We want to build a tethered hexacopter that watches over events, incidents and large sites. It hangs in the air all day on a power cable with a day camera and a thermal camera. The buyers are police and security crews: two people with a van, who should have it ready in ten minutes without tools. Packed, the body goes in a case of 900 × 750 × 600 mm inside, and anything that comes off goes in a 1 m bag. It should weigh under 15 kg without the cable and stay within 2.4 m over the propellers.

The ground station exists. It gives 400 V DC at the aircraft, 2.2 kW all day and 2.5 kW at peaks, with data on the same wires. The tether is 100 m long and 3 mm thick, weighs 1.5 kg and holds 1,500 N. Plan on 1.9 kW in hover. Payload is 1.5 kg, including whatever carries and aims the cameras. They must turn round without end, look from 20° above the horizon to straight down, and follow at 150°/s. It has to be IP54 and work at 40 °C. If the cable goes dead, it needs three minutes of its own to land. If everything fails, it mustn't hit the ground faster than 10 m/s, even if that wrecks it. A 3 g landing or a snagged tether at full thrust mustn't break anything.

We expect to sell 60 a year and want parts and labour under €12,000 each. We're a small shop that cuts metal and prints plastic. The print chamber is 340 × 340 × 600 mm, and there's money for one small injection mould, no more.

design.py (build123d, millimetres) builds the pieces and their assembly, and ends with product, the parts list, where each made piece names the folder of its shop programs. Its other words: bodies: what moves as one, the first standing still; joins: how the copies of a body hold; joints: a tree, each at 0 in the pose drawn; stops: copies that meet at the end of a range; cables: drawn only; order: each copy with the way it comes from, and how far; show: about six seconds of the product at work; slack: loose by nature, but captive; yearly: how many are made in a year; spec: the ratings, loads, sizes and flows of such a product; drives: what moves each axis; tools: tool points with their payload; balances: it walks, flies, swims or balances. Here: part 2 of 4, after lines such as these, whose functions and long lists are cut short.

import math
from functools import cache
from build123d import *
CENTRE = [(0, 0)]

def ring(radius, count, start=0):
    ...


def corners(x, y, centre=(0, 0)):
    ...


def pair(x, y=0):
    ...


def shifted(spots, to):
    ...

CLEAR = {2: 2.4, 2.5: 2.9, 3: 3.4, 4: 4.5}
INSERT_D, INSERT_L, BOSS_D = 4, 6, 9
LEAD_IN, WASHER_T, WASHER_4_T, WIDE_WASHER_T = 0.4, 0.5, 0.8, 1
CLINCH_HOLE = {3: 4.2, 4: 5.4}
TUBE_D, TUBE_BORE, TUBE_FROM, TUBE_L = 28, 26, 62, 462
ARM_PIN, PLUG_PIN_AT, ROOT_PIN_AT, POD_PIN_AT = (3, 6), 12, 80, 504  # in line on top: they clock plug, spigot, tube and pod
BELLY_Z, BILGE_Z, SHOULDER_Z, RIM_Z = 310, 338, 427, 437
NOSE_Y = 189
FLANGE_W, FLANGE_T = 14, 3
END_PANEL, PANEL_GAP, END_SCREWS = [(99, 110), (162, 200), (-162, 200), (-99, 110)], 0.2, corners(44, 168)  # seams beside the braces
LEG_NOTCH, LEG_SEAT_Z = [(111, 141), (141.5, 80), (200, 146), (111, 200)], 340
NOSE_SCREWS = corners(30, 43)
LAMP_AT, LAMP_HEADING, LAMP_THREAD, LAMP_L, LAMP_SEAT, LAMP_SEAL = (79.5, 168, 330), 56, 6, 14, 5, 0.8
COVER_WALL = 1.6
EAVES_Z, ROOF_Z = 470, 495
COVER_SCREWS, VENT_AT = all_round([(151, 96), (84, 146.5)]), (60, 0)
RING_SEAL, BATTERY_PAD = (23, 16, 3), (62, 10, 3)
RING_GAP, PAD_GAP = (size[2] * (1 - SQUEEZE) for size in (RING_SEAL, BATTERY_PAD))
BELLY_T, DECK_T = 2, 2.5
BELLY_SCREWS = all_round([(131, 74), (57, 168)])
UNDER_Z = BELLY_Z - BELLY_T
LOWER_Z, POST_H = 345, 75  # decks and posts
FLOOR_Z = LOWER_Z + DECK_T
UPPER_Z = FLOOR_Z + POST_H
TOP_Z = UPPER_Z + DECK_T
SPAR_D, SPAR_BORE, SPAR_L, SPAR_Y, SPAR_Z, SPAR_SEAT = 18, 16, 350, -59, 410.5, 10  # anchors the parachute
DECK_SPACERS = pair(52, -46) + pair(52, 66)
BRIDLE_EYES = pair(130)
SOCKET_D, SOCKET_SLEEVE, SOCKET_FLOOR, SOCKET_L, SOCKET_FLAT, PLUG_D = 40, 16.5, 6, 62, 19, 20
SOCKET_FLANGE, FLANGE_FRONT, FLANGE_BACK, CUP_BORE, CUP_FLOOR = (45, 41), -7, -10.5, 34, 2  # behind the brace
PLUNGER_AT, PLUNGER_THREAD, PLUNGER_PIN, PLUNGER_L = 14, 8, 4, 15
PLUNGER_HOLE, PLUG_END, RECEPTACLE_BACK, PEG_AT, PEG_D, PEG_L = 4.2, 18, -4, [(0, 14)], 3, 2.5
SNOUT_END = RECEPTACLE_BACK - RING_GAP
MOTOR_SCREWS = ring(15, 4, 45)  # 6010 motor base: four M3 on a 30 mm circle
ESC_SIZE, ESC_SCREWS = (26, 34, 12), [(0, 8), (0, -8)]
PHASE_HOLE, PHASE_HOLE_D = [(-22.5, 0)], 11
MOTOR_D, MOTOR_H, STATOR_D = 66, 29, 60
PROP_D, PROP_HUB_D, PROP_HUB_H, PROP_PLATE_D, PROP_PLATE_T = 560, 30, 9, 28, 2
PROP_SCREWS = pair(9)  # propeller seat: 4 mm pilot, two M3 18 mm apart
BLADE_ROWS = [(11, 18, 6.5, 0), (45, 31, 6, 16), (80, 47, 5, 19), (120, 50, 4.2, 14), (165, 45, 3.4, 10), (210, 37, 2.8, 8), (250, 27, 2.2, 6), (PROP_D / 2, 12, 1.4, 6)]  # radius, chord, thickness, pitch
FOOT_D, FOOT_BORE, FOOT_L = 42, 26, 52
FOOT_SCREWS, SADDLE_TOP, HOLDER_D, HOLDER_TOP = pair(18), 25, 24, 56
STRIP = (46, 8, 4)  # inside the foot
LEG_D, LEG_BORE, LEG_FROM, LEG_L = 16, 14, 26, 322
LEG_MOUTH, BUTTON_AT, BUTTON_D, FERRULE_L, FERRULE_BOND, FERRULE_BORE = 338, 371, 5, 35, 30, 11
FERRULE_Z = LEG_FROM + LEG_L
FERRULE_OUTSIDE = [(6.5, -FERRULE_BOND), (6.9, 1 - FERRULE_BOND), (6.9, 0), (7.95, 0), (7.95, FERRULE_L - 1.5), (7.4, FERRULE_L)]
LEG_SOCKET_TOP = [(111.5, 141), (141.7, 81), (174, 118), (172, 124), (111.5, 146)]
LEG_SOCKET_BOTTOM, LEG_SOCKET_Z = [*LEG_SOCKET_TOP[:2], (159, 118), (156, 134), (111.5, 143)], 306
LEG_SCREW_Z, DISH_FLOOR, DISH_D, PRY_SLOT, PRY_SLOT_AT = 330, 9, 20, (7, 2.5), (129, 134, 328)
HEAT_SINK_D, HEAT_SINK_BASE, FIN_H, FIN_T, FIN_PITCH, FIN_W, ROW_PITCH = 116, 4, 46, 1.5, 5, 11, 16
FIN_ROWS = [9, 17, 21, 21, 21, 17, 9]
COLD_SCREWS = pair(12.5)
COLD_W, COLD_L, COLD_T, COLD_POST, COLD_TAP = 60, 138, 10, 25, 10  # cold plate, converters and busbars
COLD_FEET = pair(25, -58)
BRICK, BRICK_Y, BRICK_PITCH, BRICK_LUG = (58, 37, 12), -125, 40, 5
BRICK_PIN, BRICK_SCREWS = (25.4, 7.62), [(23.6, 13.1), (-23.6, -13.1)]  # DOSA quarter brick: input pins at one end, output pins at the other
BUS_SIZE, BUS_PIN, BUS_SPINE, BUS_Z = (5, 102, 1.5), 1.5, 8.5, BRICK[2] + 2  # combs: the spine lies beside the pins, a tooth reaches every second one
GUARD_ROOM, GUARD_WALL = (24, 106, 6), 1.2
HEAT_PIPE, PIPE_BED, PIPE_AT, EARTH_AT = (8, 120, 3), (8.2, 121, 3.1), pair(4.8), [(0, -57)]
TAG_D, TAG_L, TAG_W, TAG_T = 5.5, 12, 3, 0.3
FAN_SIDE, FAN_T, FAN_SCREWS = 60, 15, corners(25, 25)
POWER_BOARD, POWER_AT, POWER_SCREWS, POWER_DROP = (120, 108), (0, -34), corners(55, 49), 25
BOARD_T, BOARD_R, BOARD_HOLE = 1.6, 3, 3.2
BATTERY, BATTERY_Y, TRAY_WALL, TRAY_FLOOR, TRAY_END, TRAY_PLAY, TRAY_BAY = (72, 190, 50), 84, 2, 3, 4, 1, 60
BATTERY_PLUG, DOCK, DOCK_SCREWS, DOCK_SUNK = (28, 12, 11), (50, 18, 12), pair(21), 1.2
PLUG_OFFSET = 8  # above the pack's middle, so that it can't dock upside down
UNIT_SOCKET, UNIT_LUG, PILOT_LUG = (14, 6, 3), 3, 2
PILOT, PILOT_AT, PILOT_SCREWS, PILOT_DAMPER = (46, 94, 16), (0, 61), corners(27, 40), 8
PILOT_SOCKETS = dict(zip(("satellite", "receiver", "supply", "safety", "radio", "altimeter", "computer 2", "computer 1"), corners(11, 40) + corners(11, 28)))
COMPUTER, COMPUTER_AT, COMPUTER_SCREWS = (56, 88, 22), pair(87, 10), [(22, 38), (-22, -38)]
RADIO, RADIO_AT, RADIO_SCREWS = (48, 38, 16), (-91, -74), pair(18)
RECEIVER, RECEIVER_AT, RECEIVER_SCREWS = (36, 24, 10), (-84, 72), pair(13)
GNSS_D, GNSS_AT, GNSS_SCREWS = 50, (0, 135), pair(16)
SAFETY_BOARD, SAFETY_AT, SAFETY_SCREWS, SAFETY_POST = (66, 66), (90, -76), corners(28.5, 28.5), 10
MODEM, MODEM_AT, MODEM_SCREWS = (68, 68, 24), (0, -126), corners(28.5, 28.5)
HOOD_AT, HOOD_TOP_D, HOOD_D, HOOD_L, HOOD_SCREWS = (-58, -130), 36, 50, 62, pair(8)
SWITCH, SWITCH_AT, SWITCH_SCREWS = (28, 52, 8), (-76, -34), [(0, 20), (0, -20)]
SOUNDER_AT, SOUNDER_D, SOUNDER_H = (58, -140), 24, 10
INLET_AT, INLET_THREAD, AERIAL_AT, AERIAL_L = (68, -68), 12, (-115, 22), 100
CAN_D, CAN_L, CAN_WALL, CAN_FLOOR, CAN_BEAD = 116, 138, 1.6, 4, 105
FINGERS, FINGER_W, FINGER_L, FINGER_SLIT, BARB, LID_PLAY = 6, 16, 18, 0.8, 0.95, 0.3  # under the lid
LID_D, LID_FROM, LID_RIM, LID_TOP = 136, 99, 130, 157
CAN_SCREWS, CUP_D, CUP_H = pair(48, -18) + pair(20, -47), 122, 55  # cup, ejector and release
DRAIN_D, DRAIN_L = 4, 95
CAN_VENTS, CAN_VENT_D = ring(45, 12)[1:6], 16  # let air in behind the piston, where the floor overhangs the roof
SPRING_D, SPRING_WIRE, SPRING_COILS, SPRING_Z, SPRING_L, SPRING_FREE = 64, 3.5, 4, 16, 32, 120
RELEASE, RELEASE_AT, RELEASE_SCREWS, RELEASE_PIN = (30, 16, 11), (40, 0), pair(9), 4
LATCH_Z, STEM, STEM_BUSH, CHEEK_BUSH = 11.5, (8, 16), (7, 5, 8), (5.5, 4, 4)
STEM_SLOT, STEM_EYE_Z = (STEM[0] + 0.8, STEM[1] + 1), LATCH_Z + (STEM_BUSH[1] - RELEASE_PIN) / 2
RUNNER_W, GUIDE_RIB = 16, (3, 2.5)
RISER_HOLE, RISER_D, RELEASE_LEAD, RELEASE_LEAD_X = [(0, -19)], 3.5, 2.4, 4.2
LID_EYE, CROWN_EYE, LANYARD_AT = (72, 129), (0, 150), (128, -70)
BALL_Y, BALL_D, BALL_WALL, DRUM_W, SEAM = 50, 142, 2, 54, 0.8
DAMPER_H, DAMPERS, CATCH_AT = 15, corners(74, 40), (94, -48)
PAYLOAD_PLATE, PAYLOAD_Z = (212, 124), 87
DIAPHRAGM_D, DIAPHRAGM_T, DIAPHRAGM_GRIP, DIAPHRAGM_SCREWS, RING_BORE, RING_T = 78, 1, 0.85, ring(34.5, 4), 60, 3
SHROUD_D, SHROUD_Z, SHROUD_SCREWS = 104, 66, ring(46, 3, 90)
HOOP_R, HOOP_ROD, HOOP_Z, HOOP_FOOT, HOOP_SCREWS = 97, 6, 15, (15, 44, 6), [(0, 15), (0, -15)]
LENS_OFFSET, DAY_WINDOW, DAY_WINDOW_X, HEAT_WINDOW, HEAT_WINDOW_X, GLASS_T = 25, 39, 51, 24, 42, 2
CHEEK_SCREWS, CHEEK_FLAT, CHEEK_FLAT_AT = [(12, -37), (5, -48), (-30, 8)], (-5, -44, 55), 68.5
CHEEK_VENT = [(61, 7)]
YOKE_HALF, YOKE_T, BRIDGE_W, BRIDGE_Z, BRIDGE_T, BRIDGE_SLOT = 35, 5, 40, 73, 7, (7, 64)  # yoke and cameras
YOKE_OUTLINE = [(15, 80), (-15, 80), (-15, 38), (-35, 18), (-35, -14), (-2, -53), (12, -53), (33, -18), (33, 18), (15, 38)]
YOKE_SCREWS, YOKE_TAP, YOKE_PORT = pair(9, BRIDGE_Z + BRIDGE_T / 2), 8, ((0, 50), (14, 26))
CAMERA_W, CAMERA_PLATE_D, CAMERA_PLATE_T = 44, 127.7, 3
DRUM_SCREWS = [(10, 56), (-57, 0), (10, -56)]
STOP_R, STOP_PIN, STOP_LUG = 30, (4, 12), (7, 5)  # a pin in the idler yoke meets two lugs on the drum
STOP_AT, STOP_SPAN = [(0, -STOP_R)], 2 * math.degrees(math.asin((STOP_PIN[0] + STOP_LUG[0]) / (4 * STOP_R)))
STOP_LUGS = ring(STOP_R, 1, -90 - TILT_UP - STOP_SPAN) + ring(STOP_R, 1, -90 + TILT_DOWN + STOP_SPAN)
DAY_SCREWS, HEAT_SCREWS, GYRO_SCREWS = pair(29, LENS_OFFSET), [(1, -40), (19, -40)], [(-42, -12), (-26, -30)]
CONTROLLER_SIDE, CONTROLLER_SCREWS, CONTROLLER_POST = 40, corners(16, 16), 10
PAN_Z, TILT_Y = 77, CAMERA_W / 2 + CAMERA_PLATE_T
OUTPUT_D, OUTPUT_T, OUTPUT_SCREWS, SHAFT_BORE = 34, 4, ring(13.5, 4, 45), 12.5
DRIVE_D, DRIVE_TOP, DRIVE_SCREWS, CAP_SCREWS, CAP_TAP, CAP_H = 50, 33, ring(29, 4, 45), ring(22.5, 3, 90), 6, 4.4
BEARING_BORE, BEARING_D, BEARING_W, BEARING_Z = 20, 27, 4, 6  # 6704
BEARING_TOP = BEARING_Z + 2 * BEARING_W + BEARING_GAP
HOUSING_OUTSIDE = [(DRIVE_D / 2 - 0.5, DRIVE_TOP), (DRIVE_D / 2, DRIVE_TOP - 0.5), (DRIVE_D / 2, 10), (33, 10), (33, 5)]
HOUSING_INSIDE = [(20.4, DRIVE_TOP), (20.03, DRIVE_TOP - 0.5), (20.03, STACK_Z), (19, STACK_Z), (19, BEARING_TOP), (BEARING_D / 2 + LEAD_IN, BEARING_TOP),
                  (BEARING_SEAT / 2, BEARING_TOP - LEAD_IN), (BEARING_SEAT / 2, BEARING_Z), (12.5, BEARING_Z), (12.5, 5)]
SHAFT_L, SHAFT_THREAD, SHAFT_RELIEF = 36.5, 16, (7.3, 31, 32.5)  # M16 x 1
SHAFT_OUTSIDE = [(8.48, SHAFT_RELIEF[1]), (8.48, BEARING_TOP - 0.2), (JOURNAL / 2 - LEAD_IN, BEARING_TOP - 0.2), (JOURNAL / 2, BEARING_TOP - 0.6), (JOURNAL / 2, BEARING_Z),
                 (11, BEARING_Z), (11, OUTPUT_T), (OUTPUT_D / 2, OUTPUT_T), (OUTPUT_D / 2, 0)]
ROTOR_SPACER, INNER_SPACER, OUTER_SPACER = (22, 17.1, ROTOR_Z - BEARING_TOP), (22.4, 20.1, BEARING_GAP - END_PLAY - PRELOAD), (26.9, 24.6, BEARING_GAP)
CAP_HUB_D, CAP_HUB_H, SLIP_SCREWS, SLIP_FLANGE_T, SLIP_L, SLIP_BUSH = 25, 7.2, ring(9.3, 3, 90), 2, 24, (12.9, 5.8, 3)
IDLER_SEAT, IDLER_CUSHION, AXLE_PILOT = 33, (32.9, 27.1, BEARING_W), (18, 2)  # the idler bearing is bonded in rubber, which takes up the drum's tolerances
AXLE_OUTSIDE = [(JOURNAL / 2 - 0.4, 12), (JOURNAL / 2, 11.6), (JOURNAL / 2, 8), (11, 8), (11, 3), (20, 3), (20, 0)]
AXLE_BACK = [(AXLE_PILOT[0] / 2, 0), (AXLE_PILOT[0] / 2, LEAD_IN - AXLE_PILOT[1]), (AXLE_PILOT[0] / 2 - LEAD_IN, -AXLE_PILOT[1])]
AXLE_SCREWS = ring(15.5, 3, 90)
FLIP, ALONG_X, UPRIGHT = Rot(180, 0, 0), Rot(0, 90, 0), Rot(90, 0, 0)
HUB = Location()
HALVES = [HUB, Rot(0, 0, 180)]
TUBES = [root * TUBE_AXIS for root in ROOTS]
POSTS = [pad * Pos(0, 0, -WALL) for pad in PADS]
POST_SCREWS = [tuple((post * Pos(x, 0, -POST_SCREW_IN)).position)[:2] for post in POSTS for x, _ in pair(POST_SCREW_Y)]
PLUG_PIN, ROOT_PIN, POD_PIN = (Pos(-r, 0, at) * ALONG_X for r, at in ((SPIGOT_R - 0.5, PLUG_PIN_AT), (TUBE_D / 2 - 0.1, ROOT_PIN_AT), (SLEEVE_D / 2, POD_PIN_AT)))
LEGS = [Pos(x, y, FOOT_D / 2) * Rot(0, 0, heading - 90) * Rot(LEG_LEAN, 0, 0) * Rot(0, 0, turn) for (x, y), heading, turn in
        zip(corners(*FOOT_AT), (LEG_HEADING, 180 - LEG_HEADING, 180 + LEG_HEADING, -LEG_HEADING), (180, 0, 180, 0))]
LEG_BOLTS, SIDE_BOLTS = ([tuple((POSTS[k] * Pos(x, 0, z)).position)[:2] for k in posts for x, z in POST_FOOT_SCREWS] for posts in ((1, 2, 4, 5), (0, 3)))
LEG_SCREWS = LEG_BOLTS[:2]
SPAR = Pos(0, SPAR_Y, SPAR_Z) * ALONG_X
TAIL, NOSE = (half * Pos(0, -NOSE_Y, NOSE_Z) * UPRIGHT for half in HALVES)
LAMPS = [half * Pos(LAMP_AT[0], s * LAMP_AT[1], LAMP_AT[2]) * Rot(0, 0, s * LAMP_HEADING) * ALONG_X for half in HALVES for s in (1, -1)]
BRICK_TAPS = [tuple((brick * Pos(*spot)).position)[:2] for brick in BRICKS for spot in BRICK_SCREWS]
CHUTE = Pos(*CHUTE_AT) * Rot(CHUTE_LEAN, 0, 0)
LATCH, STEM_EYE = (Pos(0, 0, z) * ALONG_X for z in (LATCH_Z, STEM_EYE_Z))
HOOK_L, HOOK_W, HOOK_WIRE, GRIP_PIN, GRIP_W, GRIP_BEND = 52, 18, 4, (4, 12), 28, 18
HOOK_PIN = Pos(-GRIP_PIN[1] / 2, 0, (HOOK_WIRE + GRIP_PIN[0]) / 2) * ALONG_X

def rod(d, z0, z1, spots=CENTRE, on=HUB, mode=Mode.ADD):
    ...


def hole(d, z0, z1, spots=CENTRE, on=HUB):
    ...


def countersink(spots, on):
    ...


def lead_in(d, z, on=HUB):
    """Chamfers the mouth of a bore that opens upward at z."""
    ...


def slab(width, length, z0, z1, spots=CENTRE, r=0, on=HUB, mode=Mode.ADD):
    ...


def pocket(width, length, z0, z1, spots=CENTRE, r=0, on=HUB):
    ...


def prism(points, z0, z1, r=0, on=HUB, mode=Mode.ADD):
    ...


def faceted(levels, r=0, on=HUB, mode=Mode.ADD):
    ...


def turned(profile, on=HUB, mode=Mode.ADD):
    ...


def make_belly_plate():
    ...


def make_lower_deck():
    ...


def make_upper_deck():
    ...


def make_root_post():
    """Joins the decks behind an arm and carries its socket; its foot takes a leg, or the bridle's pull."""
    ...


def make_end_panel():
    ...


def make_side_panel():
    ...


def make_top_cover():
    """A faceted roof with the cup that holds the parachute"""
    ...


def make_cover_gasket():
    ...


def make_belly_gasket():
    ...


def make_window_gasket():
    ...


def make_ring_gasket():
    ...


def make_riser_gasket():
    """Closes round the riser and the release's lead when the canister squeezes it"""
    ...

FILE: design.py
# Legs

@cache
def make_leg_socket_right():
    end = FERRULE_Z + FERRULE_L
    button = LEGS[0] * Pos(0, 0, BUTTON_AT) * ALONG_X
    with BuildPart() as socket:
        faceted([(LEG_SOCKET_BOTTOM, LEG_SOCKET_Z), (LEG_SOCKET_TOP, LEG_SEAT_Z)])
        faceted([(corners(12, 12), LEG_MOUTH), (corners(14, 20, (0, 6)), end + 12)], r=5, on=LEGS[0])
        faceted([(corners(3, 4, (0, 10)), LEG_MOUTH + 2), (corners(3, 14, (0, 20)), end + 12)], r=1, on=LEGS[0])  # keel rib
        split(bisect_by=Plane.XY.offset(LEG_SEAT_Z), keep=Keep.BOTTOM)
        turned([(0, LEG_MOUTH), (LEG_D / 2 + 1, LEG_MOUTH), (LEG_D / 2 + 0.1, LEG_MOUTH + 2), (LEG_D / 2 + 0.1, end), (0, end)], LEGS[0], Mode.SUBTRACT)
        turned([(0, 0), (BUTTON_D / 2 + 0.25, 0), (BUTTON_D / 2 + 0.25, DISH_FLOOR), (DISH_D / 2 - 2, DISH_FLOOR), (DISH_D / 2, DISH_FLOOR + 2),
                (DISH_D / 2, 40), (0, 40)], button, Mode.SUBTRACT)  # finger dish
        pocket(*PRY_SLOT, -20, 0, r=1, on=Pos(*PRY_SLOT_AT) * UPRIGHT)
        hole(CLEAR[4], LEG_SCREW_Z, LEG_SEAT_Z, LEG_SCREWS)
        hole(9.6, LEG_SOCKET_Z - 20, LEG_SCREW_Z, LEG_SCREWS)
    return socket.part


def make_leg_socket_left():
    return mirror(make_leg_socket_right(), Plane.YZ)


def make_leg_ferrule():
    with BuildPart() as ferrule:
        turned([(FERRULE_BORE / 2, -FERRULE_BOND), *FERRULE_OUTSIDE, (FERRULE_BORE / 2, FERRULE_L)])
        hole(BUTTON_D + 0.3, 0, LEG_D, on=Pos(0, 0, BUTTON_AT - FERRULE_Z) * ALONG_X)
    return ferrule.part


def make_foot_holder():
    r = HOLDER_D / 2
    with BuildPart() as holder:
        slab(FOOT_L - 2, HOLDER_D + 2, 15, SADDLE_TOP, r=4)
        turned([(0, SADDLE_TOP), (r + 0.5, SADDLE_TOP), (r, SADDLE_TOP + 4), (r, HOLDER_TOP - 1), (r - 1, HOLDER_TOP), (0, HOLDER_TOP)])
        hole(FOOT_D, -FOOT_L, FOOT_L, on=ALONG_X)
        turned([(0, LEG_FROM), (LEG_D / 2 + 0.1, LEG_FROM), (LEG_D / 2 + 0.1, HOLDER_TOP - 1), (LEG_D / 2 + 1, HOLDER_TOP), (0, HOLDER_TOP)], mode=Mode.SUBTRACT)
        hole(CLEAR[3], 0, SADDLE_TOP, FOOT_SCREWS)
    return holder.part


def make_foot():
    with BuildPart() as foot:
        rod(FOOT_D, -FOOT_L / 2, FOOT_L / 2, on=ALONG_X)
        hole(FOOT_BORE, -FOOT_L / 2, FOOT_L / 2, on=ALONG_X)
        hole(CLEAR[3], 0, FOOT_D, FOOT_SCREWS)
    return foot.part


def make_foot_strip():
    with BuildPart() as strip:
        slab(*STRIP[:2], -STRIP[2], 0)
        hole(3, -STRIP[2], 0, FOOT_SCREWS)
    return strip.part


# Power stage and boards

def make_heat_sink():
    fins = [((k - count // 2) * FIN_PITCH, (row - len(FIN_ROWS) // 2) * ROW_PITCH) for row, count in enumerate(FIN_ROWS) for k in range(count)]
    with BuildPart() as sink:
        rod(HEAT_SINK_D, 0, HEAT_SINK_BASE)
        slab(FIN_T, FIN_W, HEAT_SINK_BASE, HEAT_SINK_BASE + FIN_H, [fin for fin in fins if all(math.dist(fin, screw) > FIN_PITCH for screw in COLD_SCREWS)])
        hole(CLEAR[4], 0, HEAT_SINK_BASE, COLD_SCREWS)
        hole(CLEAR[3], 0, HEAT_SINK_BASE, NOSE_SCREWS)
    return sink.part


def make_cold_plate():
    end = Pos(0, -NOSE_Y, 0) * UPRIGHT
    with BuildPart() as plate:
        slab(COLD_W, COLD_L, -COLD_T / 2, COLD_T / 2, [(0, COLD_L / 2 - NOSE_Y)])
        for side in (HUB, FLIP):
            pocket(*PIPE_BED[:2], COLD_T / 2 - PIPE_BED[2], COLD_T, PIPE_AT, r=3.5, on=Pos(0, BRICK_Y) * side)
        hole(3, -COLD_T / 2, COLD_T / 2, BRICK_TAPS + COLD_FEET + EARTH_AT)
        hole(4, -COLD_TAP, 0, COLD_SCREWS, end)
        hole(3.3, -COLD_TAP - 3, 0, COLD_SCREWS, end)
    return plate.part


def make_busbar():
    pins = [(0, BRICK_PIN[1] + k * BRICK_PITCH) for k in (-1, 0, 1)]
    with BuildPart() as bar:
        slab(*BUS_SIZE[:2], 0, BUS_SIZE[2], [(BUS_SPINE, 0)], r=0.5)
        slab(BUS_SPINE + BUS_SIZE[0] - 1, BUS_SIZE[0] - 1, 0, BUS_SIZE[2], shifted(pins, (BUS_SPINE / 2 - 0.5, 0)), r=1)
        hole(BUS_PIN + 0.2, 0, BUS_SIZE[2], pins)
    return bar.part


def make_bus_guard():
    """Covers the 400 V pins and bars of a converter bank"""
    width, length, height = GUARD_ROOM
    with BuildPart() as guard:
        slab(width + 2 * GUARD_WALL, length, 0, height + GUARD_WALL)
        pocket(width, length, 0, height)
    return guard.part


def bare_board(size, screws):
    with BuildPart() as board:
        slab(*size, 0, BOARD_T, r=BOARD_R)
        hole(BOARD_HOLE, 0, BOARD_T, screws)
    return board.part


def make_power_board():
    return bare_board(POWER_BOARD, POWER_SCREWS)


def make_safety_board():
    return bare_board(SAFETY_BOARD, SAFETY_SCREWS)


# Belly fittings

def make_altimeter_hood():
    top, mouth = HOOD_TOP_D / 2, HOOD_D / 2
    with BuildPart() as hood:
        turned([(3.5, 0), (top, 0), (mouth, HOOD_L), (mouth - 2, HOOD_L), (top - 1.7, 2.5), (3.5, 2.5)])
        hole(CLEAR[3], 0, 2.5, HOOD_SCREWS)
    return hood.part


def make_pan_diaphragm():
    """Closes the belly round the sprung pan drive"""
    with BuildPart() as diaphragm:
        add(sleeve(DIAPHRAGM_D, DRIVE_D - 0.8, DIAPHRAGM_T))
        hole(CLEAR[3], 0, DIAPHRAGM_T, DIAPHRAGM_SCREWS)
    return diaphragm.part


def make_diaphragm_ring():
    with BuildPart() as clamp:
        add(sleeve(DIAPHRAGM_D, RING_BORE, RING_T))
        hole(3, 0, RING_T, DIAPHRAGM_SCREWS)
    return clamp.part


def make_tether_grip():
    """The tether's strength member is potted in the curved channel; the fork carries the hook on a pin."""
    with BuildPart() as grip:
        prism([(4, -2), (14, -2), (GRIP_W, 10), (GRIP_W, 56), (4, 56)], -5, 5, r=3, on=UPRIGHT)
        fillet(grip.edges().group_by(Axis.Y)[0] + grip.edges().group_by(Axis.Y)[-1], 1.5)
        slab(12, 16, -6, 7.5, [(0, 2.5)], r=4, on=Plane.YZ.location)
        pocket(HOOK_WIRE + 0.6, 14, -HOOK_WIRE / 2 - 0.3, 12)
        hole(GRIP_PIN[0] + 0.1, 0, GRIP_PIN[1], on=HOOK_PIN)
        with Locations(Pos(GRIP_W + 2, 0, -2) * UPRIGHT):
            Torus(GRIP_BEND, 2, mode=Mode.SUBTRACT)
    return grip.part


# Parachute

def make_canister():
    r, bore, seat = CAN_D / 2, CAN_D / 2 - CAN_WALL, SPRING_D / 2 - SPRING_WIRE - 0.5
    side, tip, root = FINGER_W / 2, CAN_BEAD - 1, CAN_BEAD + FINGER_L
    slit = [(side + FINGER_SLIT, tip - FINGER_SLIT), (side + FINGER_SLIT, root), (side, root), (side, tip)]
    with BuildPart() as can:
        turned([(0, 0), (r - 0.8, 0), (r, 0.8), (r, CAN_L), (bore, CAN_L), (bore, CAN_FLOOR), (0, CAN_FLOOR)])
        for k in range(FINGERS):
            finger = Rot(0, 0, 360 / FINGERS * k)
            prism(slit + [(-x, z) for x, z in slit[::-1]], bore - 2, r + 1, on=finger * Plane.YZ.location, mode=Mode.SUBTRACT)
            prism([(r - 0.5, CAN_BEAD - 0.5), (r + BARB, CAN_BEAD + BARB), (r - 0.5, CAN_BEAD + 6)], -4, 4, on=finger * UPRIGHT)
        rod(15, CAN_FLOOR, 2 * CAN_FLOOR, RISER_HOLE)  # keeps water from the riser's hole
        hole(DRAIN_D, bore - 1, r + 1, [(0, CAN_FLOOR + DRAIN_D / 2 + 0.2)], UPRIGHT)
        for k in range(6):  # the spring's seat
            prism([(seat - 3, CAN_FLOOR), (seat + 6, CAN_FLOOR), (seat + 6, SPRING_Z), (seat, SPRING_Z), (seat - 0.5, SPRING_Z + 5), (seat - 3, SPRING_Z + 5)],
                  -1.5, 1.5, on=Rot(0, 0, 60 * k + 30) * UPRIGHT)
        slab(STEM_SLOT[0] + 2 * CHEEK_BUSH[2], STEM_SLOT[1] + 4, CAN_FLOOR, SPRING_Z + 4, r=2)
        pocket(*STEM_SLOT, CAN_FLOOR, SPRING_Z + 4)
        slab(GUIDE_RIB[0], GUIDE_RIB[1] + 0.5, CAN_FLOOR, CAN_L, [(0, bore - (GUIDE_RIB[1] - 0.5) / 2)])
        rod(BOSS_D, 0, INSERT_L + 2, CAN_SCREWS)
        hole(INSERT_D, 0, INSERT_L + 2, CAN_SCREWS)
        pocket(RELEASE[0], RELEASE[1] + 1, CAN_FLOOR, CAN_FLOOR + RELEASE[2] + 0.5, [(r, 0)])
        hole(CHEEK_BUSH[0], -12, 12, on=LATCH)
        hole(CLEAR[3], 0, CAN_FLOOR, shifted(RELEASE_SCREWS, RELEASE_AT))
        countersink(shifted(RELEASE_SCREWS, RELEASE_AT), FLIP)
        hole(12, 0, 2 * CAN_FLOOR, RISER_HOLE)
        hole(CAN_VENT_D, 0, CAN_FLOOR, CAN_VENTS)
    return can.part


def make_canister_lid():
    r, can = LID_D / 2, CAN_D / 2
    with BuildPart() as lid:
        with BuildSketch(Plane.XZ):
            with BuildLine():
                Polyline((r, LID_RIM), (can + 2.5, LID_FROM), (can + 0.9, LID_FROM), (can + LID_PLAY, CAN_BEAD - 2), (can + LID_PLAY, CAN_BEAD),
                         (can + 2.7, CAN_BEAD + 1.5), (r - CAN_WALL, LID_RIM))
                Spline((r - CAN_WALL, LID_RIM), (can - 8, LID_TOP - 11), (0, LID_TOP - CAN_WALL), tangents=((0, 1), (-1, 0)))
                Line((0, LID_TOP - CAN_WALL), (0, LID_TOP))
                Spline((r, LID_RIM), (can - 7, LID_TOP - 9.5), (0, LID_TOP), tangents=((0, 1), (-1, 0)))
            make_face()
        revolve(axis=Axis.Z)
        for k in range(6):  # ribs that seat on the canister's rim
            prism([(can - 4, CAN_L), (can + 6.5, CAN_L), (can + 1, CAN_L + 5.4), (can - 4, CAN_L + 7.8)], -1, 1, on=Rot(0, 0, 60 * k + 30) * UPRIGHT)
        slab(10, 3, LID_EYE[1] - 4, LID_EYE[1] + 4, [(r + 3.4, 0)], r=1)
        hole(3.4, -2, 2, [LID_EYE], UPRIGHT)  # lanyard
        slab(10, 3, CROWN_EYE[1] - 4, LID_TOP - 1, r=1)
        hole(3.4, -2, 2, [CROWN_EYE], UPRIGHT)  # ties the lid to the canopy's crown
    return lid.part


def make_ejector_piston():
    """Keyed by the canister's rib; pushed home, its stem stands on the floor with the eye round the pin. The riser keeps it and the spring aboard."""
    r, z = CAN_D / 2 - CAN_WALL - 0.4, SPRING_Z + SPRING_L
    seat, foot = SPRING_D / 2 - SPRING_WIRE - 0.5, CAN_FLOOR + STEM_EYE_Z - LATCH_Z
    with BuildPart() as runners:
        turned([(r - CAN_WALL, foot + 2), (r - 0.6, foot + 2), (r, foot + 4), (r, z), (r - CAN_WALL, z)])
        with BuildSketch():
            for angle in (45, -45):
                Rectangle(CAN_D, RUNNER_W, rotation=angle)
        extrude(amount=z, mode=Mode.INTERSECT)
    with BuildPart() as piston:
        slab(*STEM, foot, z + 1)
        chamfer(piston.edges().group_by(Axis.Z)[0], 1)
        turned([(0, z), (seat - 2, z), (seat - 2, z - 5), (seat - 0.5, z - 5), (seat, z), (r - CAN_WALL, z), (r - CAN_WALL, z - 8), (r, z - 8), (r, z + 3), (0, z + 3)])
        add(runners.part)
        for k in range(6):
            prism([(0, z - 20), (seat - 1, z - 4), (seat - 1, z), (0, z)], -1, 1, on=Rot(0, 0, 60 * k) * UPRIGHT)
        pocket(GUIDE_RIB[0] + 0.6, 2 * GUIDE_RIB[1], 0, z + 3, [(0, r)])
        hole(STEM_BUSH[0], -STEM[0], STEM[0], on=STEM_EYE)
        hole(10, z, z + 3, RISER_HOLE)
    return piston.part


def make_ejector_spring():
    return sleeve(SPRING_D, SPRING_D - 2 * SPRING_WIRE, SPRING_L)


# Camera turret

def make_payload_plate():
    with BuildPart() as plate:
        slab(*PAYLOAD_PLATE, 0, DECK_T, r=22)
        hole(DRIVE_D + 0.2, 0, DECK_T)
        pocket(26, 52, 0, DECK_T, pair(71), r=8)
        hole(CLEAR[4], 0, DECK_T, DAMPERS)
        hole(CLEAR[3], 0, DECK_T, DRIVE_SCREWS + SHROUD_SCREWS + [CATCH_AT] + [spot for foot in pair(HOOP_R) for spot in shifted(HOOP_SCREWS, foot)])
    return plate.part


def make_pan_shroud():
    r = SHROUD_D / 2
    with BuildPart() as shroud:
        turned([(r - 2, SHROUD_Z), (r - 0.5, SHROUD_Z), (r, SHROUD_Z + 1), (r, PAYLOAD_Z), (r - 11, PAYLOAD_Z), (r - 11, PAYLOAD_Z - INSERT_L), (r - 2, PAYLOAD_Z - INSERT_L)])
        hole(INSERT_D, PAYLOAD_Z - INSERT_L, PAYLOAD_Z, SHROUD_SCREWS)
    return shroud.part


def make_guard_hoop():
    with BuildPart() as hoop:
        with BuildLine(Plane.XZ):
            Line((-HOOP_R, PAYLOAD_Z), (-HOOP_R, HOOP_Z))
            ThreePointArc((-HOOP_R, HOOP_Z), (0, HOOP_Z - HOOP_R), (HOOP_R, HOOP_Z))
            Line((HOOP_R, HOOP_Z), (HOOP_R, PAYLOAD_Z))
        with BuildSketch(Pos(-HOOP_R, 0, PAYLOAD_Z)):
            Circle(HOOP_ROD / 2)
        sweep()
    return hoop.part


def make_hoop_foot():
    with BuildPart() as foot:
        slab(*HOOP_FOOT[:2], 0, HOOP_FOOT[2], r=5)
        turned([(0, HOOP_FOOT[2]), (7, HOOP_FOOT[2]), (6, 20), (0, 20)])
        hole(HOOP_ROD + 0.2, 0, 20)
        hole(CLEAR[3], 0, HOOP_FOOT[2], HOOP_SCREWS)
    return foot.part


def make_drive_housing():
    with BuildPart() as housing:
        turned(HOUSING_OUTSIDE + HOUSING_INSIDE[::-1])
        hole(3, 0, DRIVE_TOP, DRIVE_SCREWS)
        hole(2, DRIVE_TOP - CAP_TAP, DRIVE_TOP, CAP_SCREWS)
        hole(1.6, DRIVE_TOP - CAP_TAP - 1.5, DRIVE_TOP, CAP_SCREWS)
    return housing.part


def make_drive_shaft():
    r, (root, low, high) = SHAFT_THREAD / 2, SHAFT_RELIEF
    with BuildPart() as shaft:
        turned([(SHAFT_BORE / 2, SHAFT_L), (r - 0.7, SHAFT_L), (r, SHAFT_L - 0.7), (r, high), (root, high), (root, low), *SHAFT_OUTSIDE, (SHAFT_BORE / 2, 0)])
        hole(3, 0, OUTPUT_T, OUTPUT_SCREWS)
    return shaft.part


def make_rotor_spacer():
    return sleeve(*ROTOR_SPACER)


def make_inner_spacer():
    return sleeve(*INNER_SPACER)


def make_outer_spacer():
    return sleeve(*OUTER_SPACER)


def make_slip_ring_bush():
    return sleeve(*SLIP_BUSH)


def make_idler_cushion():
    return sleeve(*IDLER_CUSHION)


def make_drive_cap():
    """The slip ring has play in its bore, and centres itself on the shaft before its screws are tightened."""
    r, bore = DRIVE_D / 2, SHAFT_BORE / 2 + 0.35
    with BuildPart() as cap:
        turned([(r - 5, 0), (r, 0), (r, CAP_H - 1), (r - 1, CAP_H), (CAP_HUB_D / 2, CAP_H), (CAP_HUB_D / 2, CAP_HUB_H), (bore, CAP_HUB_H),
                (bore, CAP_H - 1.8), (r - 5, CAP_H - 1.8)])
        hole(1.8, 0, CAP_HUB_H, SLIP_SCREWS)
        hole(CLEAR[2], 0, CAP_H, CAP_SCREWS)
        hole(6, 2, CAP_H, CAP_SCREWS)
        pocket(6, 18, 0, CAP_H, [(0, -r)], r=2)  # motor lead
    return cap.part


def make_yoke_bridge():
    top = BRIDGE_Z + BRIDGE_T
    with BuildPart() as bridge:
        slab(BRIDGE_W, 2 * YOKE_HALF, BRIDGE_Z, top, r=3)
        hole(OUTPUT_D + 0.1, PAN_Z, top)
        lead_in(OUTPUT_D + 0.1, top)
        pocket(*BRIDGE_SLOT, BRIDGE_Z, top, r=3)
        hole(CLEAR[3], BRIDGE_Z, top, OUTPUT_SCREWS)
        countersink(OUTPUT_SCREWS, Pos(0, 0, BRIDGE_Z) * FLIP)
        for half in HALVES:
            hole(3, YOKE_HALF - YOKE_TAP, YOKE_HALF, YOKE_SCREWS, half * UPRIGHT)
            hole(2.5, YOKE_HALF - YOKE_TAP - 2, YOKE_HALF, YOKE_SCREWS, half * UPRIGHT)
    return bridge.part


def yoke_arm():
    with BuildPart() as arm:
        prism(YOKE_OUTLINE, 0, YOKE_T, r=4)
        pocket(*YOKE_PORT[1], 0, YOKE_T, YOKE_PORT[:1], r=5)
        hole(CLEAR[3], 0, YOKE_T, YOKE_SCREWS)
        hole(3, 0, YOKE_T, CHEEK_SCREWS)
    return arm.part

def make_drive_yoke():
    with BuildPart() as arm:
        add(yoke_arm())
        hole(DRIVE_D + 0.1, 0, YOKE_T)
        lead_in(DRIVE_D + 0.1, YOKE_T)
        hole(CLEAR[3], 0, YOKE_T, DRIVE_SCREWS)
    return arm.part


def make_idler_yoke():
    with BuildPart() as arm:
        add(yoke_arm())
        hole(IDLER_SEAT, 0, BEARING_W)
        lead_in(IDLER_SEAT, 0, FLIP)
        hole(BEARING_D + 2, 0, YOKE_T)
        hole(STOP_PIN[0], 0, YOKE_T, STOP_AT)
        hole(3, 0, YOKE_T, CONTROLLER_SCREWS)
    return arm.part


def make_idler_axle():
    with BuildPart() as axle:
        turned([(SHAFT_BORE / 2, AXLE_OUTSIDE[0][1]), *AXLE_OUTSIDE, *AXLE_BACK, (SHAFT_BORE / 2, -AXLE_PILOT[1])])
        hole(CLEAR[3], 0, 3, AXLE_SCREWS)
    return axle.part


@cache
def make_idler_cheek():
    r, rim, seat = BALL_D / 2, DRUM_W / 2 + SEAM, YOKE_HALF + YOKE_T
    flat = Plane((0, 0, 0), z_dir=CHEEK_FLAT)
    with BuildPart() as room:
        Sphere(r - BALL_WALL)
        split(bisect_by=flat.offset(CHEEK_FLAT_AT - BALL_WALL), keep=Keep.BOTTOM)
        hole(BOSS_D, seat, r, CHEEK_SCREWS)
    with BuildPart() as cheek:
        Sphere(r)
        split(bisect_by=flat.offset(CHEEK_FLAT_AT), keep=Keep.BOTTOM)
        split(bisect_by=Plane.XY.offset(rim))
        add(room.part, mode=Mode.SUBTRACT)
        pocket(31, 40, rim, seat + 0.5, [(0, r - 10)])  # the yoke enters under the shroud
        hole(CLEAR[3], seat, r, CHEEK_SCREWS)
        hole(6.2, seat + 4, r, CHEEK_SCREWS)
        hole(2.5, rim + 2, r, CHEEK_VENT)
    return cheek.part


def make_drive_cheek():
    return mirror(make_idler_cheek(), Plane.XY)


def make_camera_drum():
    """The sealed, tilting middle of the ball; it looks along x and turns about z. Camera plate and idler axle are piloted in it."""
    r, half, seat = BALL_D / 2, DRUM_W / 2, CAMERA_PLATE_D / 2 + 0.15
    day, heat = Pos(0, LENS_OFFSET, 0) * ALONG_X, Pos(0, -LENS_OFFSET, 0) * ALONG_X
    pupil, flare = HEAT_WINDOW / 2 + 0.3, 10
    with BuildPart() as room:
        Sphere(r - BALL_WALL)
        split(bisect_by=Plane.XY.offset(half - BALL_WALL), keep=Keep.BOTTOM)
        hole(42, half - 4.5, half)
        hole(DAY_WINDOW + 4.5, DAY_WINDOW_X - 2, r, on=day)
        turned([(0, HEAT_WINDOW_X - 2), (pupil + 2, HEAT_WINDOW_X - 2), (pupil + flare + 2, r), (0, r)], heat, Mode.SUBTRACT)
        for x, y in DRUM_SCREWS:
            pocket(20, BOSS_D, -CAMERA_W / 2, -12, [(5.5, 0)], r=4, on=Pos(x, y) * Rot(0, 0, math.degrees(math.atan2(y, x))))
    with BuildPart() as drum:
        Sphere(r)
        slab(2 * BALL_D, 2 * BALL_D, -half, half, mode=Mode.INTERSECT)
        add(room.part, mode=Mode.SUBTRACT)
        hole(DAY_WINDOW + 0.6, DAY_WINDOW_X, r, on=day)
        hole(DAY_WINDOW - 5, DAY_WINDOW_X - 2, r, on=day)
        turned([(0, HEAT_WINDOW_X), (pupil, HEAT_WINDOW_X), (pupil, HEAT_WINDOW_X + GLASS_T), (pupil + flare, r), (0, r)], heat, Mode.SUBTRACT)
        hole(HEAT_WINDOW - 4, HEAT_WINDOW_X - 2, r, on=heat)
        hole(INSERT_D, -CAMERA_W / 2, -12, DRUM_SCREWS)
        hole(INSERT_D, 0, half, AXLE_SCREWS)
        hole(SHAFT_BORE, 0, half)
        hole(AXLE_PILOT[0] + 0.2, half - AXLE_PILOT[1] - 0.3, half)
        rod(STOP_LUG[0], half, half + STOP_LUG[1], STOP_LUGS)
        turned([(seat + LEAD_IN, -half), (seat + 1.5, -half), (seat + 3, -CAMERA_W / 2 + 1), (seat, -CAMERA_W / 2 + 1), (seat, LEAD_IN - half)])
        hole(2 * seat, -half, -CAMERA_W / 2)
    return drum.part


def make_camera_plate():
    with BuildPart() as plate:
        rod(CAMERA_PLATE_D, -CAMERA_PLATE_T, 0)
        hole(CLEAR[3], -CAMERA_PLATE_T, 0, OUTPUT_SCREWS + DRUM_SCREWS + DAY_SCREWS + HEAT_SCREWS + GYRO_SCREWS)
        countersink(OUTPUT_SCREWS, HUB)
    return plate.part


# Bought units

def sleeve(outside, bore, length):
    with BuildPart() as tube:
        rod(outside, 0, length)
        if bore:
            hole(bore, 0, length)
    return tube.part


def socket_of(size):
    return 0, 7 - size[1] / 2


def screw_wells(screws, height):
    hole(3.2, 0, height, screws)
    hole(7, UNIT_LUG, height, screws)


def cased_unit(size, screws=(), fins=0, sockets=None):
    """An electronic unit with a keyed socket on top."""
    width, length, height = size
    with BuildPart() as unit:
        slab(width, length, 0, height, r=3)
        chamfer(unit.edges().group_by(Axis.Z)[-1], 1)
        if fins:
            pocket(3, length - 30, height - 5, height, [(6 * k - 3 * (fins - 1), 8) for k in range(fins)])
        slab(*UNIT_SOCKET[:2], height, height + UNIT_SOCKET[2], sockets or [socket_of(size)])
        if screws:
            screw_wells(screws, height)
    return unit.part


def make_tether_modem():
    with BuildPart() as unit:
        add(cased_unit(MODEM))
        hole(3, 0, 7, MODEM_SCREWS)
    return unit.part


def make_flight_controller():
    with BuildPart() as unit:
        add(cased_unit(PILOT, sockets=list(PILOT_SOCKETS.values())))
        slab(9, 8, 0, PILOT_LUG, PILOT_SCREWS, r=0.5)
        hole(3.2, 0, PILOT_LUG, PILOT_SCREWS)
        slab(38, 38, PILOT[2], PILOT[2] + 15, r=3)
    return unit.part


def make_satellite_antenna():
    with BuildPart() as puck:
        rod(GNSS_D, 0, 15)
        fillet(puck.edges().group_by(Axis.Z)[-1], 5)
        screw_wells(GNSS_SCREWS, 15)
    return puck.part


def make_heat_pipe():
    with BuildPart() as pipe:
        slab(*HEAT_PIPE[:2], 0, HEAT_PIPE[2], r=3.5)
        fillet(pipe.edges().filter_by(Plane.XY), 1.2)
    return pipe.part


def make_earth_tag():
    with BuildPart() as tag:
        rod(TAG_D, 0, TAG_T)
        slab(TAG_L, TAG_W, 0, TAG_T, [(TAG_L / 2, 0)], r=1)
        hole(3.2, 0, TAG_T)
    return tag.part


def make_converter():
    with BuildPart() as brick:
        slab(*BRICK[:2], 0, BRICK[2], r=2)
        rod(3, BRICK[2], BUS_Z, corners(*BRICK_PIN))
        rod(BUS_PIN, BRICK[2], BRICK[2] + 5, corners(*BRICK_PIN))
        hole(3.2, 0, BRICK[2], BRICK_SCREWS)
        hole(6.2, BRICK_LUG, BRICK[2], BRICK_SCREWS)
    return brick.part


def make_battery():
    width, length, height = BATTERY
    with BuildPart() as pack:
        slab(width, length, 0, height)
        fillet(pack.edges(), 3)
        slab(*BATTERY_PLUG[:2], 0, length / 2 + BATTERY_PLUG[2], [(0, height / 2 + PLUG_OFFSET)], r=3, on=UPRIGHT)
        chamfer(pack.edges().group_by(Axis.Y)[0], 1)
        slab(2, 14, height / 2 - 10, height / 2 + 10, [(14, length / 2)])  # pull tab, pinched from the sides
        rod(4, height / 2 - 10, height / 2 + 10, [(14, length / 2 + 7)])
    return pack.part


def make_battery_dock():
    with BuildPart() as dock:
        slab(*DOCK[:2], 0, DOCK[2], r=3)
        pocket(BATTERY_PLUG[0] + 0.1, BATTERY_PLUG[1] + 0.1, 0, BATTERY_PLUG[2] - TRAY_END + 0.3, r=3)
        chamfer(dock.faces().sort_by(Axis.Z)[0].inner_wires()[0].edges(), 1)
        hole(3, 0, 7, DOCK_SCREWS)
    return dock.part


def make_fan_frame():
    with BuildPart() as frame:
        slab(FAN_SIDE, FAN_SIDE, 0, FAN_T, r=4)
        hole(FAN_SIDE - 3, 0, FAN_T)
        rod(29, 0, 2.4)
        slab(FAN_SIDE - 2, 3.8, 0, 2.4)
        slab(3.8, FAN_SIDE - 2, 0, 2.4)
        rod(8, 0, 11)
        hole(4.3, 0, FAN_T, FAN_SCREWS)
    return frame.part


def make_fan_rotor():
    with BuildPart() as rotor:
        rod(29, 2.8, FAN_T - 0.5)
        for k in range(7):
            slab(14, 13, -0.5, 0.5, [(19.5, 0)], r=2, on=Rot(0, 0, 360 / 7 * k) * Pos(0, 0, 8.6) * Rot(40, 0, 0))
        hole(8.1, 0, 11)
    return rotor.part


def make_motor_base():
    with BuildPart() as base:
        turned([(7.5, 0), (MOTOR_D / 2 - 1, 0), (MOTOR_D / 2, 1), (MOTOR_D / 2, 6), (10, 6), (10, 22), (7.5, 22)])
        hole(3, 0, 6, MOTOR_SCREWS)
        hole(PHASE_HOLE_D, 0, 6, PHASE_HOLE)
    return base.part


def make_motor_windings():
    with BuildPart() as stator:
        rod(STATOR_D, 9, 19)
        rod(STATOR_D - 4, 7.5, 20.5)
        hole(20, 0, MOTOR_H)
        with PolarLocations(STATOR_D / 2 - 5, 12):
            Box(14, 1.6, 2 * MOTOR_H, mode=Mode.SUBTRACT)
    return stator.part


def make_motor_bell():
    r = MOTOR_D / 2
    with BuildPart() as bell:
        turned([(0, 0.5), (3, 0.5), (3, 22), (4, 22), (4, 23), (r - 4, 23), (r - 2.7, 21), (r, 21), (r, 24), (r - 4, 26), (14, 27), (14, MOTOR_H), (2, MOTOR_H), (2, MOTOR_H + 6), (0, MOTOR_H + 6)])
        hole(11, 21, MOTOR_H, ring(21.5, 6, 30))
        hole(3, 23, MOTOR_H, PROP_SCREWS)
    return bell.part


def make_speed_controller():
    with BuildPart() as unit:
        slab(*ESC_SIZE[:2], -ESC_SIZE[2], 0, r=4)
        hole(3.2, -ESC_SIZE[2], 0, ESC_SCREWS)
    return unit.part


@cache
def make_propeller_ccw():
    with BuildPart() as blade:
        for radius, chord, thickness, pitch in BLADE_ROWS:
            with BuildSketch(Pos(radius, 0, PROP_HUB_H / 2 + (radius - BLADE_ROWS[0][0]) / 40) * Rot(pitch, 0, 0) * Plane.YZ.location):
                with BuildLine():
                    ThreePointArc((-chord / 2, 0), (0, 0.6 * thickness), (chord / 2, 0))
                    ThreePointArc((chord / 2, 0), (0, -0.4 * thickness), (-chord / 2, 0))
                make_face()
        loft()
    with BuildPart() as propeller:
        rod(PROP_HUB_D, 0, PROP_HUB_H)
        with PolarLocations(0, 2):
            add(blade.part)
        hole(4.05, 0, PROP_HUB_H)
        hole(3.2, 0, PROP_HUB_H, PROP_SCREWS)
    return propeller.part


def make_propeller_cw():
    return mirror(make_propeller_ccw(), Plane.XZ)


ARM_CONTACTS = [(2, 4.5), (2, -4.5), (-5, 0)]


def make_arm_tube():
    with BuildPart() as tube:
        rod(TUBE_D, TUBE_FROM, TUBE_FROM + TUBE_L)
        hole(TUBE_BORE, TUBE_FROM, TUBE_FROM + TUBE_L)
        for pin in (ROOT_PIN, POD_PIN):
            hole(ARM_PIN[0] + 0.1, -1, ARM_PIN[1], on=pin)
    return tube.part


def make_arm_plug():
    with BuildPart() as plug:
        rod(PLUG_D - 0.1, SOCKET_FLOOR, PLUG_END)
        rod(3.5, -2, SOCKET_FLOOR, ARM_CONTACTS)
        chamfer(plug.edges().group_by(Axis.Z)[0], 0.8)
        hole(ARM_PIN[0] + 0.05, 0, ARM_PIN[1] + 0.3, on=PLUG_PIN)
    return plug.part


def make_arm_receptacle():
    """Its sprung contacts float in their wells and are not drawn"""
    with BuildPart() as receptacle:
        rod(PLUG_D - 0.1, CUP_FLOOR, SOCKET_FLOOR - 0.3)
        rod(CUP_BORE - 1, CUP_FLOOR - 2, CUP_FLOOR)
        rod(RING_SEAL[0], RECEPTACLE_BACK, CUP_FLOOR)
        rod(PEG_D - 0.05, CUP_FLOOR, CUP_FLOOR + PEG_L - 0.5, PEG_AT)
        hole(3.9, -3, SOCKET_FLOOR, ARM_CONTACTS)
    return receptacle.part


def make_plunger_body():
    with BuildPart() as body:
        rod(PLUNGER_THREAD, -PLUNGER_L, 0)
        prism(ring(5.8, 6), 0, 5)
        hole(PLUNGER_PIN + 0.06, -PLUNGER_L, 5)
    return body.part


def make_plunger_knob():
    r, tip = PLUNGER_PIN / 2, -PLUNGER_L - 4
    with BuildPart() as knob:
        turned([(0, tip), (r - 0.3, tip), (r, tip + 0.3), (r, 5), (5.5, 5), (5.5, 10), (9, 15), (9, 18), (6, 21), (0, 22)])
    return knob.part


def make_snap_button():
    r = FERRULE_BORE / 2 - 0.9
    with BuildPart() as clip:
        prism([(r, 4), (r, -4), (1, -30), (-1, -30), (-r, -4), (-r, 4), (0.5 - r, 4), (0.5 - r, -4), (-0.5, -29.5), (0.5, -29.5), (r - 0.5, -4), (r - 0.5, 4)], -3, 3, on=UPRIGHT)
        rod(BUTTON_D, r, LEG_D / 2 + 3.5, on=ALONG_X)
        fillet(clip.faces().sort_by(Axis.X)[-1].edges(), 2.4)
    return clip.part


def make_lamp():
    with BuildPart() as lamp:
        turned([(0, -LAMP_L), (LAMP_THREAD / 2, -LAMP_L), (LAMP_THREAD / 2, 0), (4.5, 0), (4.5, 1), (3, 2), (2, 4), (0, 4.5)])
    return lamp.part


def make_aerial():
    with BuildPart() as whip:
        turned([(0, -9), (LAMP_THREAD / 2, -9), (LAMP_THREAD / 2, 0), (5, 0), (5, 12), (4, 16), (3.5, AERIAL_L - 2), (2, AERIAL_L), (0, AERIAL_L)])
    return whip.part


def make_tether_inlet():
    with BuildPart() as inlet:
        turned([(0, -12), (INLET_THREAD / 2, -12), (INLET_THREAD / 2, 0), (8, 0), (8, 3), (6.5, 3), (6.5, 18), (3, 28), (0, 28)])
    return inlet.part


def make_vent():
    with BuildPart() as vent:
        turned([(3.5, -9), (INLET_THREAD / 2, -9), (INLET_THREAD / 2, 0), (9, 0), (9, 4), (7, 6), (0, 6), (0, 4), (3.5, 4)])
        for k in range(3):
            hole(2.5, -9, 9, on=Rot(0, 0, 60 * k) * Pos(0, 0, 2.2) * ALONG_X)
    return vent.part


def flanged_bush(d, length):
    with BuildPart() as bush:
        turned([(d / 2 - 0.75, -1), (d / 2 + 1, -1), (d / 2 + 1, 0), (d / 2 - 0.03, 0), (d / 2 - 0.03, length), (d / 2 - 0.75, length)])
    return bush.part


def make_main_switch():
    with BuildPart() as switch:
        slab(*SWITCH[:2], 0, SWITCH[2], r=3)
        pocket(18, 28, SWITCH[2] - 3, SWITCH[2], r=2)
        prism([(-12, 4), (12, 4), (12, 10), (-12, 6)], -7, 7, on=Plane.YZ.location)
        rod(INLET_THREAD, -10, 0)
        hole(3, 0, 6.5, SWITCH_SCREWS)
    return switch.part


def make_sounder():
    with BuildPart() as unit:
        rod(SOUNDER_D, 0, SOUNDER_H)
        hole(4, 0, 3)
    return unit.part


def make_altimeter():
    with BuildPart() as unit:
        rod(28, 0, 32)
        hole(10, 30, 32, pair(6.5))
        hole(3, 0, 7, HOOD_SCREWS)
    return unit.part


def make_release():
    with BuildPart() as unit:
        slab(*RELEASE[:2], 0, RELEASE[2], [RELEASE_AT], r=2)
        rod(RELEASE_PIN - 0.04, -10, RELEASE_AT[0], on=Pos(0, 0, -CAN_FLOOR) * LATCH)
        chamfer(unit.edges().group_by(Axis.X)[0], 1.2)
        hole(3, 0, 5, shifted(RELEASE_SCREWS, RELEASE_AT))
    return unit.part


def make_canopy():
    with BuildPart() as pack:
        rod(CAN_D - 2 * CAN_WALL - 0.4, SPRING_Z + SPRING_L + 3, CAN_L)
        fillet(pack.edges().filter_by(GeomType.CIRCLE), 6)
        pocket(GUIDE_RIB[0] + 1, 2 * GUIDE_RIB[1] + 1, 0, CAN_L, [(0, CAN_D / 2 - CAN_WALL)])
    return pack.part


def damper_body(d, height):
    turned([(0, 0), (d / 2, 0), (d / 2, 1.5), (d / 2 - 1, height / 2), (d / 2, height - 1.5), (d / 2, height), (0, height)])


def make_payload_damper():
    with BuildPart() as damper:
        damper_body(15, DAMPER_H)
        rod(4, -10, DAMPER_H + 10)
    return damper.part


def make_pilot_damper():
    with BuildPart() as damper:
        damper_body(8, PILOT_DAMPER)
        rod(3, -6, 0)
        hole(3, PILOT_DAMPER / 2, PILOT_DAMPER)
    return damper.part


def make_drive_stator():
    with BuildPart() as stator:
        rod(40, 0, 8)
        rod(37, -3.6, 11.6)
        hole(25.5, 0, 8)
        hole(28, -3.6, 0)
        hole(28, 8, 11.6)
        with PolarLocations(13, 12):
            Box(8, 1, 30, mode=Mode.SUBTRACT)
    return stator.part


def make_encoder_board():
    with BuildPart() as board:
        rod(DRIVE_D, 0, BOARD_T)
        hole(23.5, 0, BOARD_T)
        slab(4, 4, BOARD_T, BOARD_T + 1.5, ring(16, 4))
        hole(2.2, 0, BOARD_T, CAP_SCREWS)
    return board.part


def make_ring_nut():
    with BuildPart() as nut:
        add(sleeve(22, SHAFT_THREAD, 3))
        pocket(3, 3, 0, 3, ring(11, 4))
    return nut.part


def make_slip_ring_case():
    with BuildPart() as case:
        rod(12, -18, 0)
        rod(24, 0, SLIP_FLANGE_T)
        hole(3, 0, SLIP_FLANGE_T, SLIP_SCREWS)
        hole(6.1, -18, -10)
    return case.part


def make_slip_ring_rotor():
    with BuildPart() as rotor:
        rod(6, -SLIP_L, -10)
    return rotor.part


def make_day_camera():
    with BuildPart() as camera:
        slab(70, CAMERA_W - 4, -CAMERA_W / 2, CAMERA_W / 2 - 4, [(-1, LENS_OFFSET + 1)], r=3)
        rod(34, 34, DAY_WINDOW_X - 3, [(0, LENS_OFFSET)], ALONG_X)
        hole(28, DAY_WINDOW_X - 5, DAY_WINDOW_X, [(0, LENS_OFFSET)], ALONG_X)
        hole(3, -CAMERA_W / 2, 7 - CAMERA_W / 2, DAY_SCREWS)
    return camera.part


def make_thermal_camera():
    with BuildPart() as camera:
        slab(30, CAMERA_W - 4, -CAMERA_W / 2, CAMERA_W / 2 - 4, [(10, -LENS_OFFSET - 1)], r=3)
        rod(HEAT_WINDOW, 25, HEAT_WINDOW_X - 3, [(0, -LENS_OFFSET)], ALONG_X)
        hole(3, -CAMERA_W / 2, 7 - CAMERA_W / 2, HEAT_SCREWS)
    return camera.part


def make_gyro():
    with BuildPart() as unit:
        slab(24, 26, 0, 9, [(-34, -21)], r=3)
        hole(3, 0, 7, GYRO_SCREWS)
    return unit.part


def make_turret_controller():
    with BuildPart() as board:
        add(bare_board((CONTROLLER_SIDE, CONTROLLER_SIDE), CONTROLLER_SCREWS))
        slab(12, 12, BOARD_T, BOARD_T + 1.5)
        slab(10, 5, -3, 0, [(0, 16), (0, -16)])
    return board.part


# Standard parts

@cache
def cap_screw(d, length):
    with BuildPart() as screw:
        rod(d, -length, 0)
        rod({2: 3.8, 3: 5.5, 4: 7}[d], 0, d)
        prism(ring(0.46 * d, 6), 0.45 * d, d, mode=Mode.SUBTRACT)
    return screw.part


@cache
def button_screw(d, length):
    with BuildPart() as screw:
        turned([(0, -length), (d / 2, -length), (d / 2, 0), (0.95 * d, 0), (0.95 * d, 0.08 * d), (0.75 * d, 0.35 * d), (0.4 * d, 0.55 * d), (0, 0.55 * d)])
        prism(ring(0.36 * d, 6), 0.2 * d, d, mode=Mode.SUBTRACT)
    return screw.part


@cache
def sunk_screw(length):
    with BuildPart() as screw:
        turned([(0, -length), (1.5, -length), (1.5, -1.86), (3.36, 0), (0, 0)])
        prism(ring(1.15, 6), -1.3, 0, mode=Mode.SUBTRACT)
    return screw.part


def make_tapping_screw():
    with BuildPart() as screw:
        turned([(0, -6.5), (0.2, -6.5), (1.1, -4.7), (1.1, 0), (2.1, 0), (2.1, 1.1), (1.4, 1.8), (0, 1.8)])
        prism(ring(0.9, 6), 0.9, 2, mode=Mode.SUBTRACT)
    return screw.part


def clinch_nut(d, outside, height):
    with BuildPart() as nut:
        rod(outside, 0, height)
        rod(CLINCH_HOLE[d], -0.9, 0)
        hole(d, -0.9, height)
    return nut.part


def hex_nut(d, flats, height, collar=0):
    with BuildPart() as nut:
        prism(ring(flats / math.sqrt(3), 6), 0, height)
        if collar:
            rod(flats - 0.5, height, height + collar)
        hole(d, 0, height + collar)
    return nut.part


@cache
def insert(length=INSERT_L):
    with BuildPart() as bush:
        rod(INSERT_D, -length, 0)
        hole(3, -length, 0)
    return bush.part


def make_eye_bolt():
    with BuildPart() as bolt:
        rod(4, -12, 0)
        rod(10, 0, 3)
        with Locations(Pos(0, 0, 9) * ALONG_X):
            Torus(6, 1.8)
    return bolt.part


def make_snap_hook():
    with BuildPart() as hook:
        with BuildSketch(Plane.YZ, mode=Mode.PRIVATE) as loop:
            with Locations((0, HOOK_L / 2)):
                SlotOverall(HOOK_L, HOOK_W, rotation=90)
        with BuildSketch(Pos(0, HOOK_W / 2, HOOK_L / 2)):
            Circle(HOOK_WIRE / 2)
        sweep(path=loop.sketch.wire())
        rod(7, 24, 42, [(0, -HOOK_W / 2)])  # screw gate
    return hook.part


def make_arm_seal():
    with BuildPart() as seal:
        Torus(13.25, 0.75)
    return seal.part


def above(spots, z, *frames):
    """Places that look up, at these spots of each frame."""
    return [frame * Pos(x, y, z) for frame in frames or [HUB] for x, y in spots]


def below(spots, z, *frames):
    return [place * FLIP for place in above(spots, z, *frames)]


def along(z, *frames):
    return above(CENTRE, z, *frames)


def placed(piece, places):
    return [place * piece for place in places]


UNIT_SCREWS = (shifted(RADIO_SCREWS, RADIO_AT) + shifted(RECEIVER_SCREWS, RECEIVER_AT) + shifted(GNSS_SCREWS, GNSS_AT)
               + [spot for at in COMPUTER_AT for spot in shifted(COMPUTER_SCREWS, at)])
STRIP_Z = math.sqrt(FOOT_BORE ** 2 - STRIP[1] ** 2) / 2
CAP_Z = DRIVE_TOP + BOARD_T
SLIP_Z = CAP_Z + CAP_HUB_H
BEARING_ROWS = (BEARING_Z, BEARING_TOP - BEARING_W)
YOKE_OUT = YOKE_HALF + YOKE_T

if __name__ == "__main__":
    inner_ring, outer_ring = sleeve(22.6, BEARING_BORE, BEARING_W), sleeve(BEARING_D, 22.7, BEARING_W)
    lock_nut_3, lock_nut_4 = hex_nut(3, 5.5, 2.4, 1.6), hex_nut(4, 7, 3.2, 1.8)
    washer, washer_4 = sleeve(7, 3.2, WASHER_T), sleeve(9, 4.3, WASHER_4_T)
    assembly = Compound(children=[
        Pos(0, 0, LOWER_Z) * make_lower_deck(),  # Lower deck-1
        Pos(0, 0, UPPER_Z) * make_upper_deck(),  # Upper deck-1
        Pos(0, 0, UNDER_Z) * make_belly_plate(),  # Belly plate-1
        *placed(make_root_post(), POSTS),  # Root post
        *placed(sunk_screw(10), below(POST_SCREWS, LOWER_Z) + above(POST_SCREWS, TOP_Z)),  # Post screw
        *placed(sleeve(6, 3, POST_H), above(DECK_SPACERS, FLOOR_Z)),  # Deck spacer
        *placed(button_screw(3, 10), below(DECK_SPACERS, LOWER_Z) + above(DECK_SPACERS, TOP_Z)),  # Deck screw
        *placed(button_screw(4, 10), below(SIDE_BOLTS, LOWER_Z)),  # Side screw
        *placed(sleeve(8, 4, LOWER_Z - BELLY_Z), above(BRIDLE_EYES, BELLY_Z)),  # Bridle spacer
        *placed(button_screw(4, 12), above(BRIDLE_EYES, FLOOR_Z)),  # Bridle screw
        *placed(make_eye_bolt(), below(BRIDLE_EYES, UNDER_Z)),  # Eye bolt
        SPAR * Pos(0, 0, -SPAR_L / 2) * sleeve(SPAR_D, SPAR_BORE, SPAR_L),  # Riser spar-1

        *placed(make_side_panel(), HALVES),  # Side panel
        *placed(make_end_panel(), HALVES),  # End panel
        *placed(insert(), above(END_SCREWS, LOWER_Z)),  # Lug insert
        *placed(button_screw(3, 8), above(END_SCREWS, FLOOR_Z)),  # Lug screw
        *placed(insert(), below(BELLY_SCREWS, BELLY_Z)),  # Belly insert
        *placed(insert(), above(COVER_SCREWS, RIM_Z)),  # Rim insert
        *placed(insert(), above(NOSE_SCREWS, 0, TAIL, NOSE)),  # Nose insert
        *placed(button_screw(3, 8), below(BELLY_SCREWS, UNDER_Z)),  # Belly screw
        *placed(make_lamp(), along(LAMP_SEAL, *LAMPS)),  # Lamp
        *placed(sleeve(9, LAMP_THREAD, 1), LAMPS),  # Lamp seal
        *placed(hex_nut(LAMP_THREAD, 10, 3), below(CENTRE, -LAMP_SEAT, *LAMPS)),  # Lamp nut
        HUB * make_top_cover(),  # Top cover-1
        Pos(0, 0, RIM_Z) * make_cover_gasket(),  # Cover gasket-1
        Pos(0, 0, BELLY_Z) * make_belly_gasket(),  # Belly gasket-1
        *placed(make_window_gasket(), below(CENTRE, 0, NOSE, TAIL)),  # Window gasket
        *placed(make_ring_gasket(), along(SNOUT_END, *TUBES)),  # Ring gasket
        CHUTE * Pos(*RISER_HOLE[0], -RING_GAP) * make_riser_gasket(),  # Riser gasket-1
        Pos(*VENT_AT, ROOF_Z) * make_vent(),  # Vent-1
        Pos(*VENT_AT, ROOF_Z - COVER_WALL) * FLIP * hex_nut(INLET_THREAD, 18, 6),  # Vent nut-1
        *placed(washer, above(COVER_SCREWS, RIM_Z + FLANGE_T + 1) + below(CAN_SCREWS, -FLANGE_T, CHUTE)),  # Sealing washer
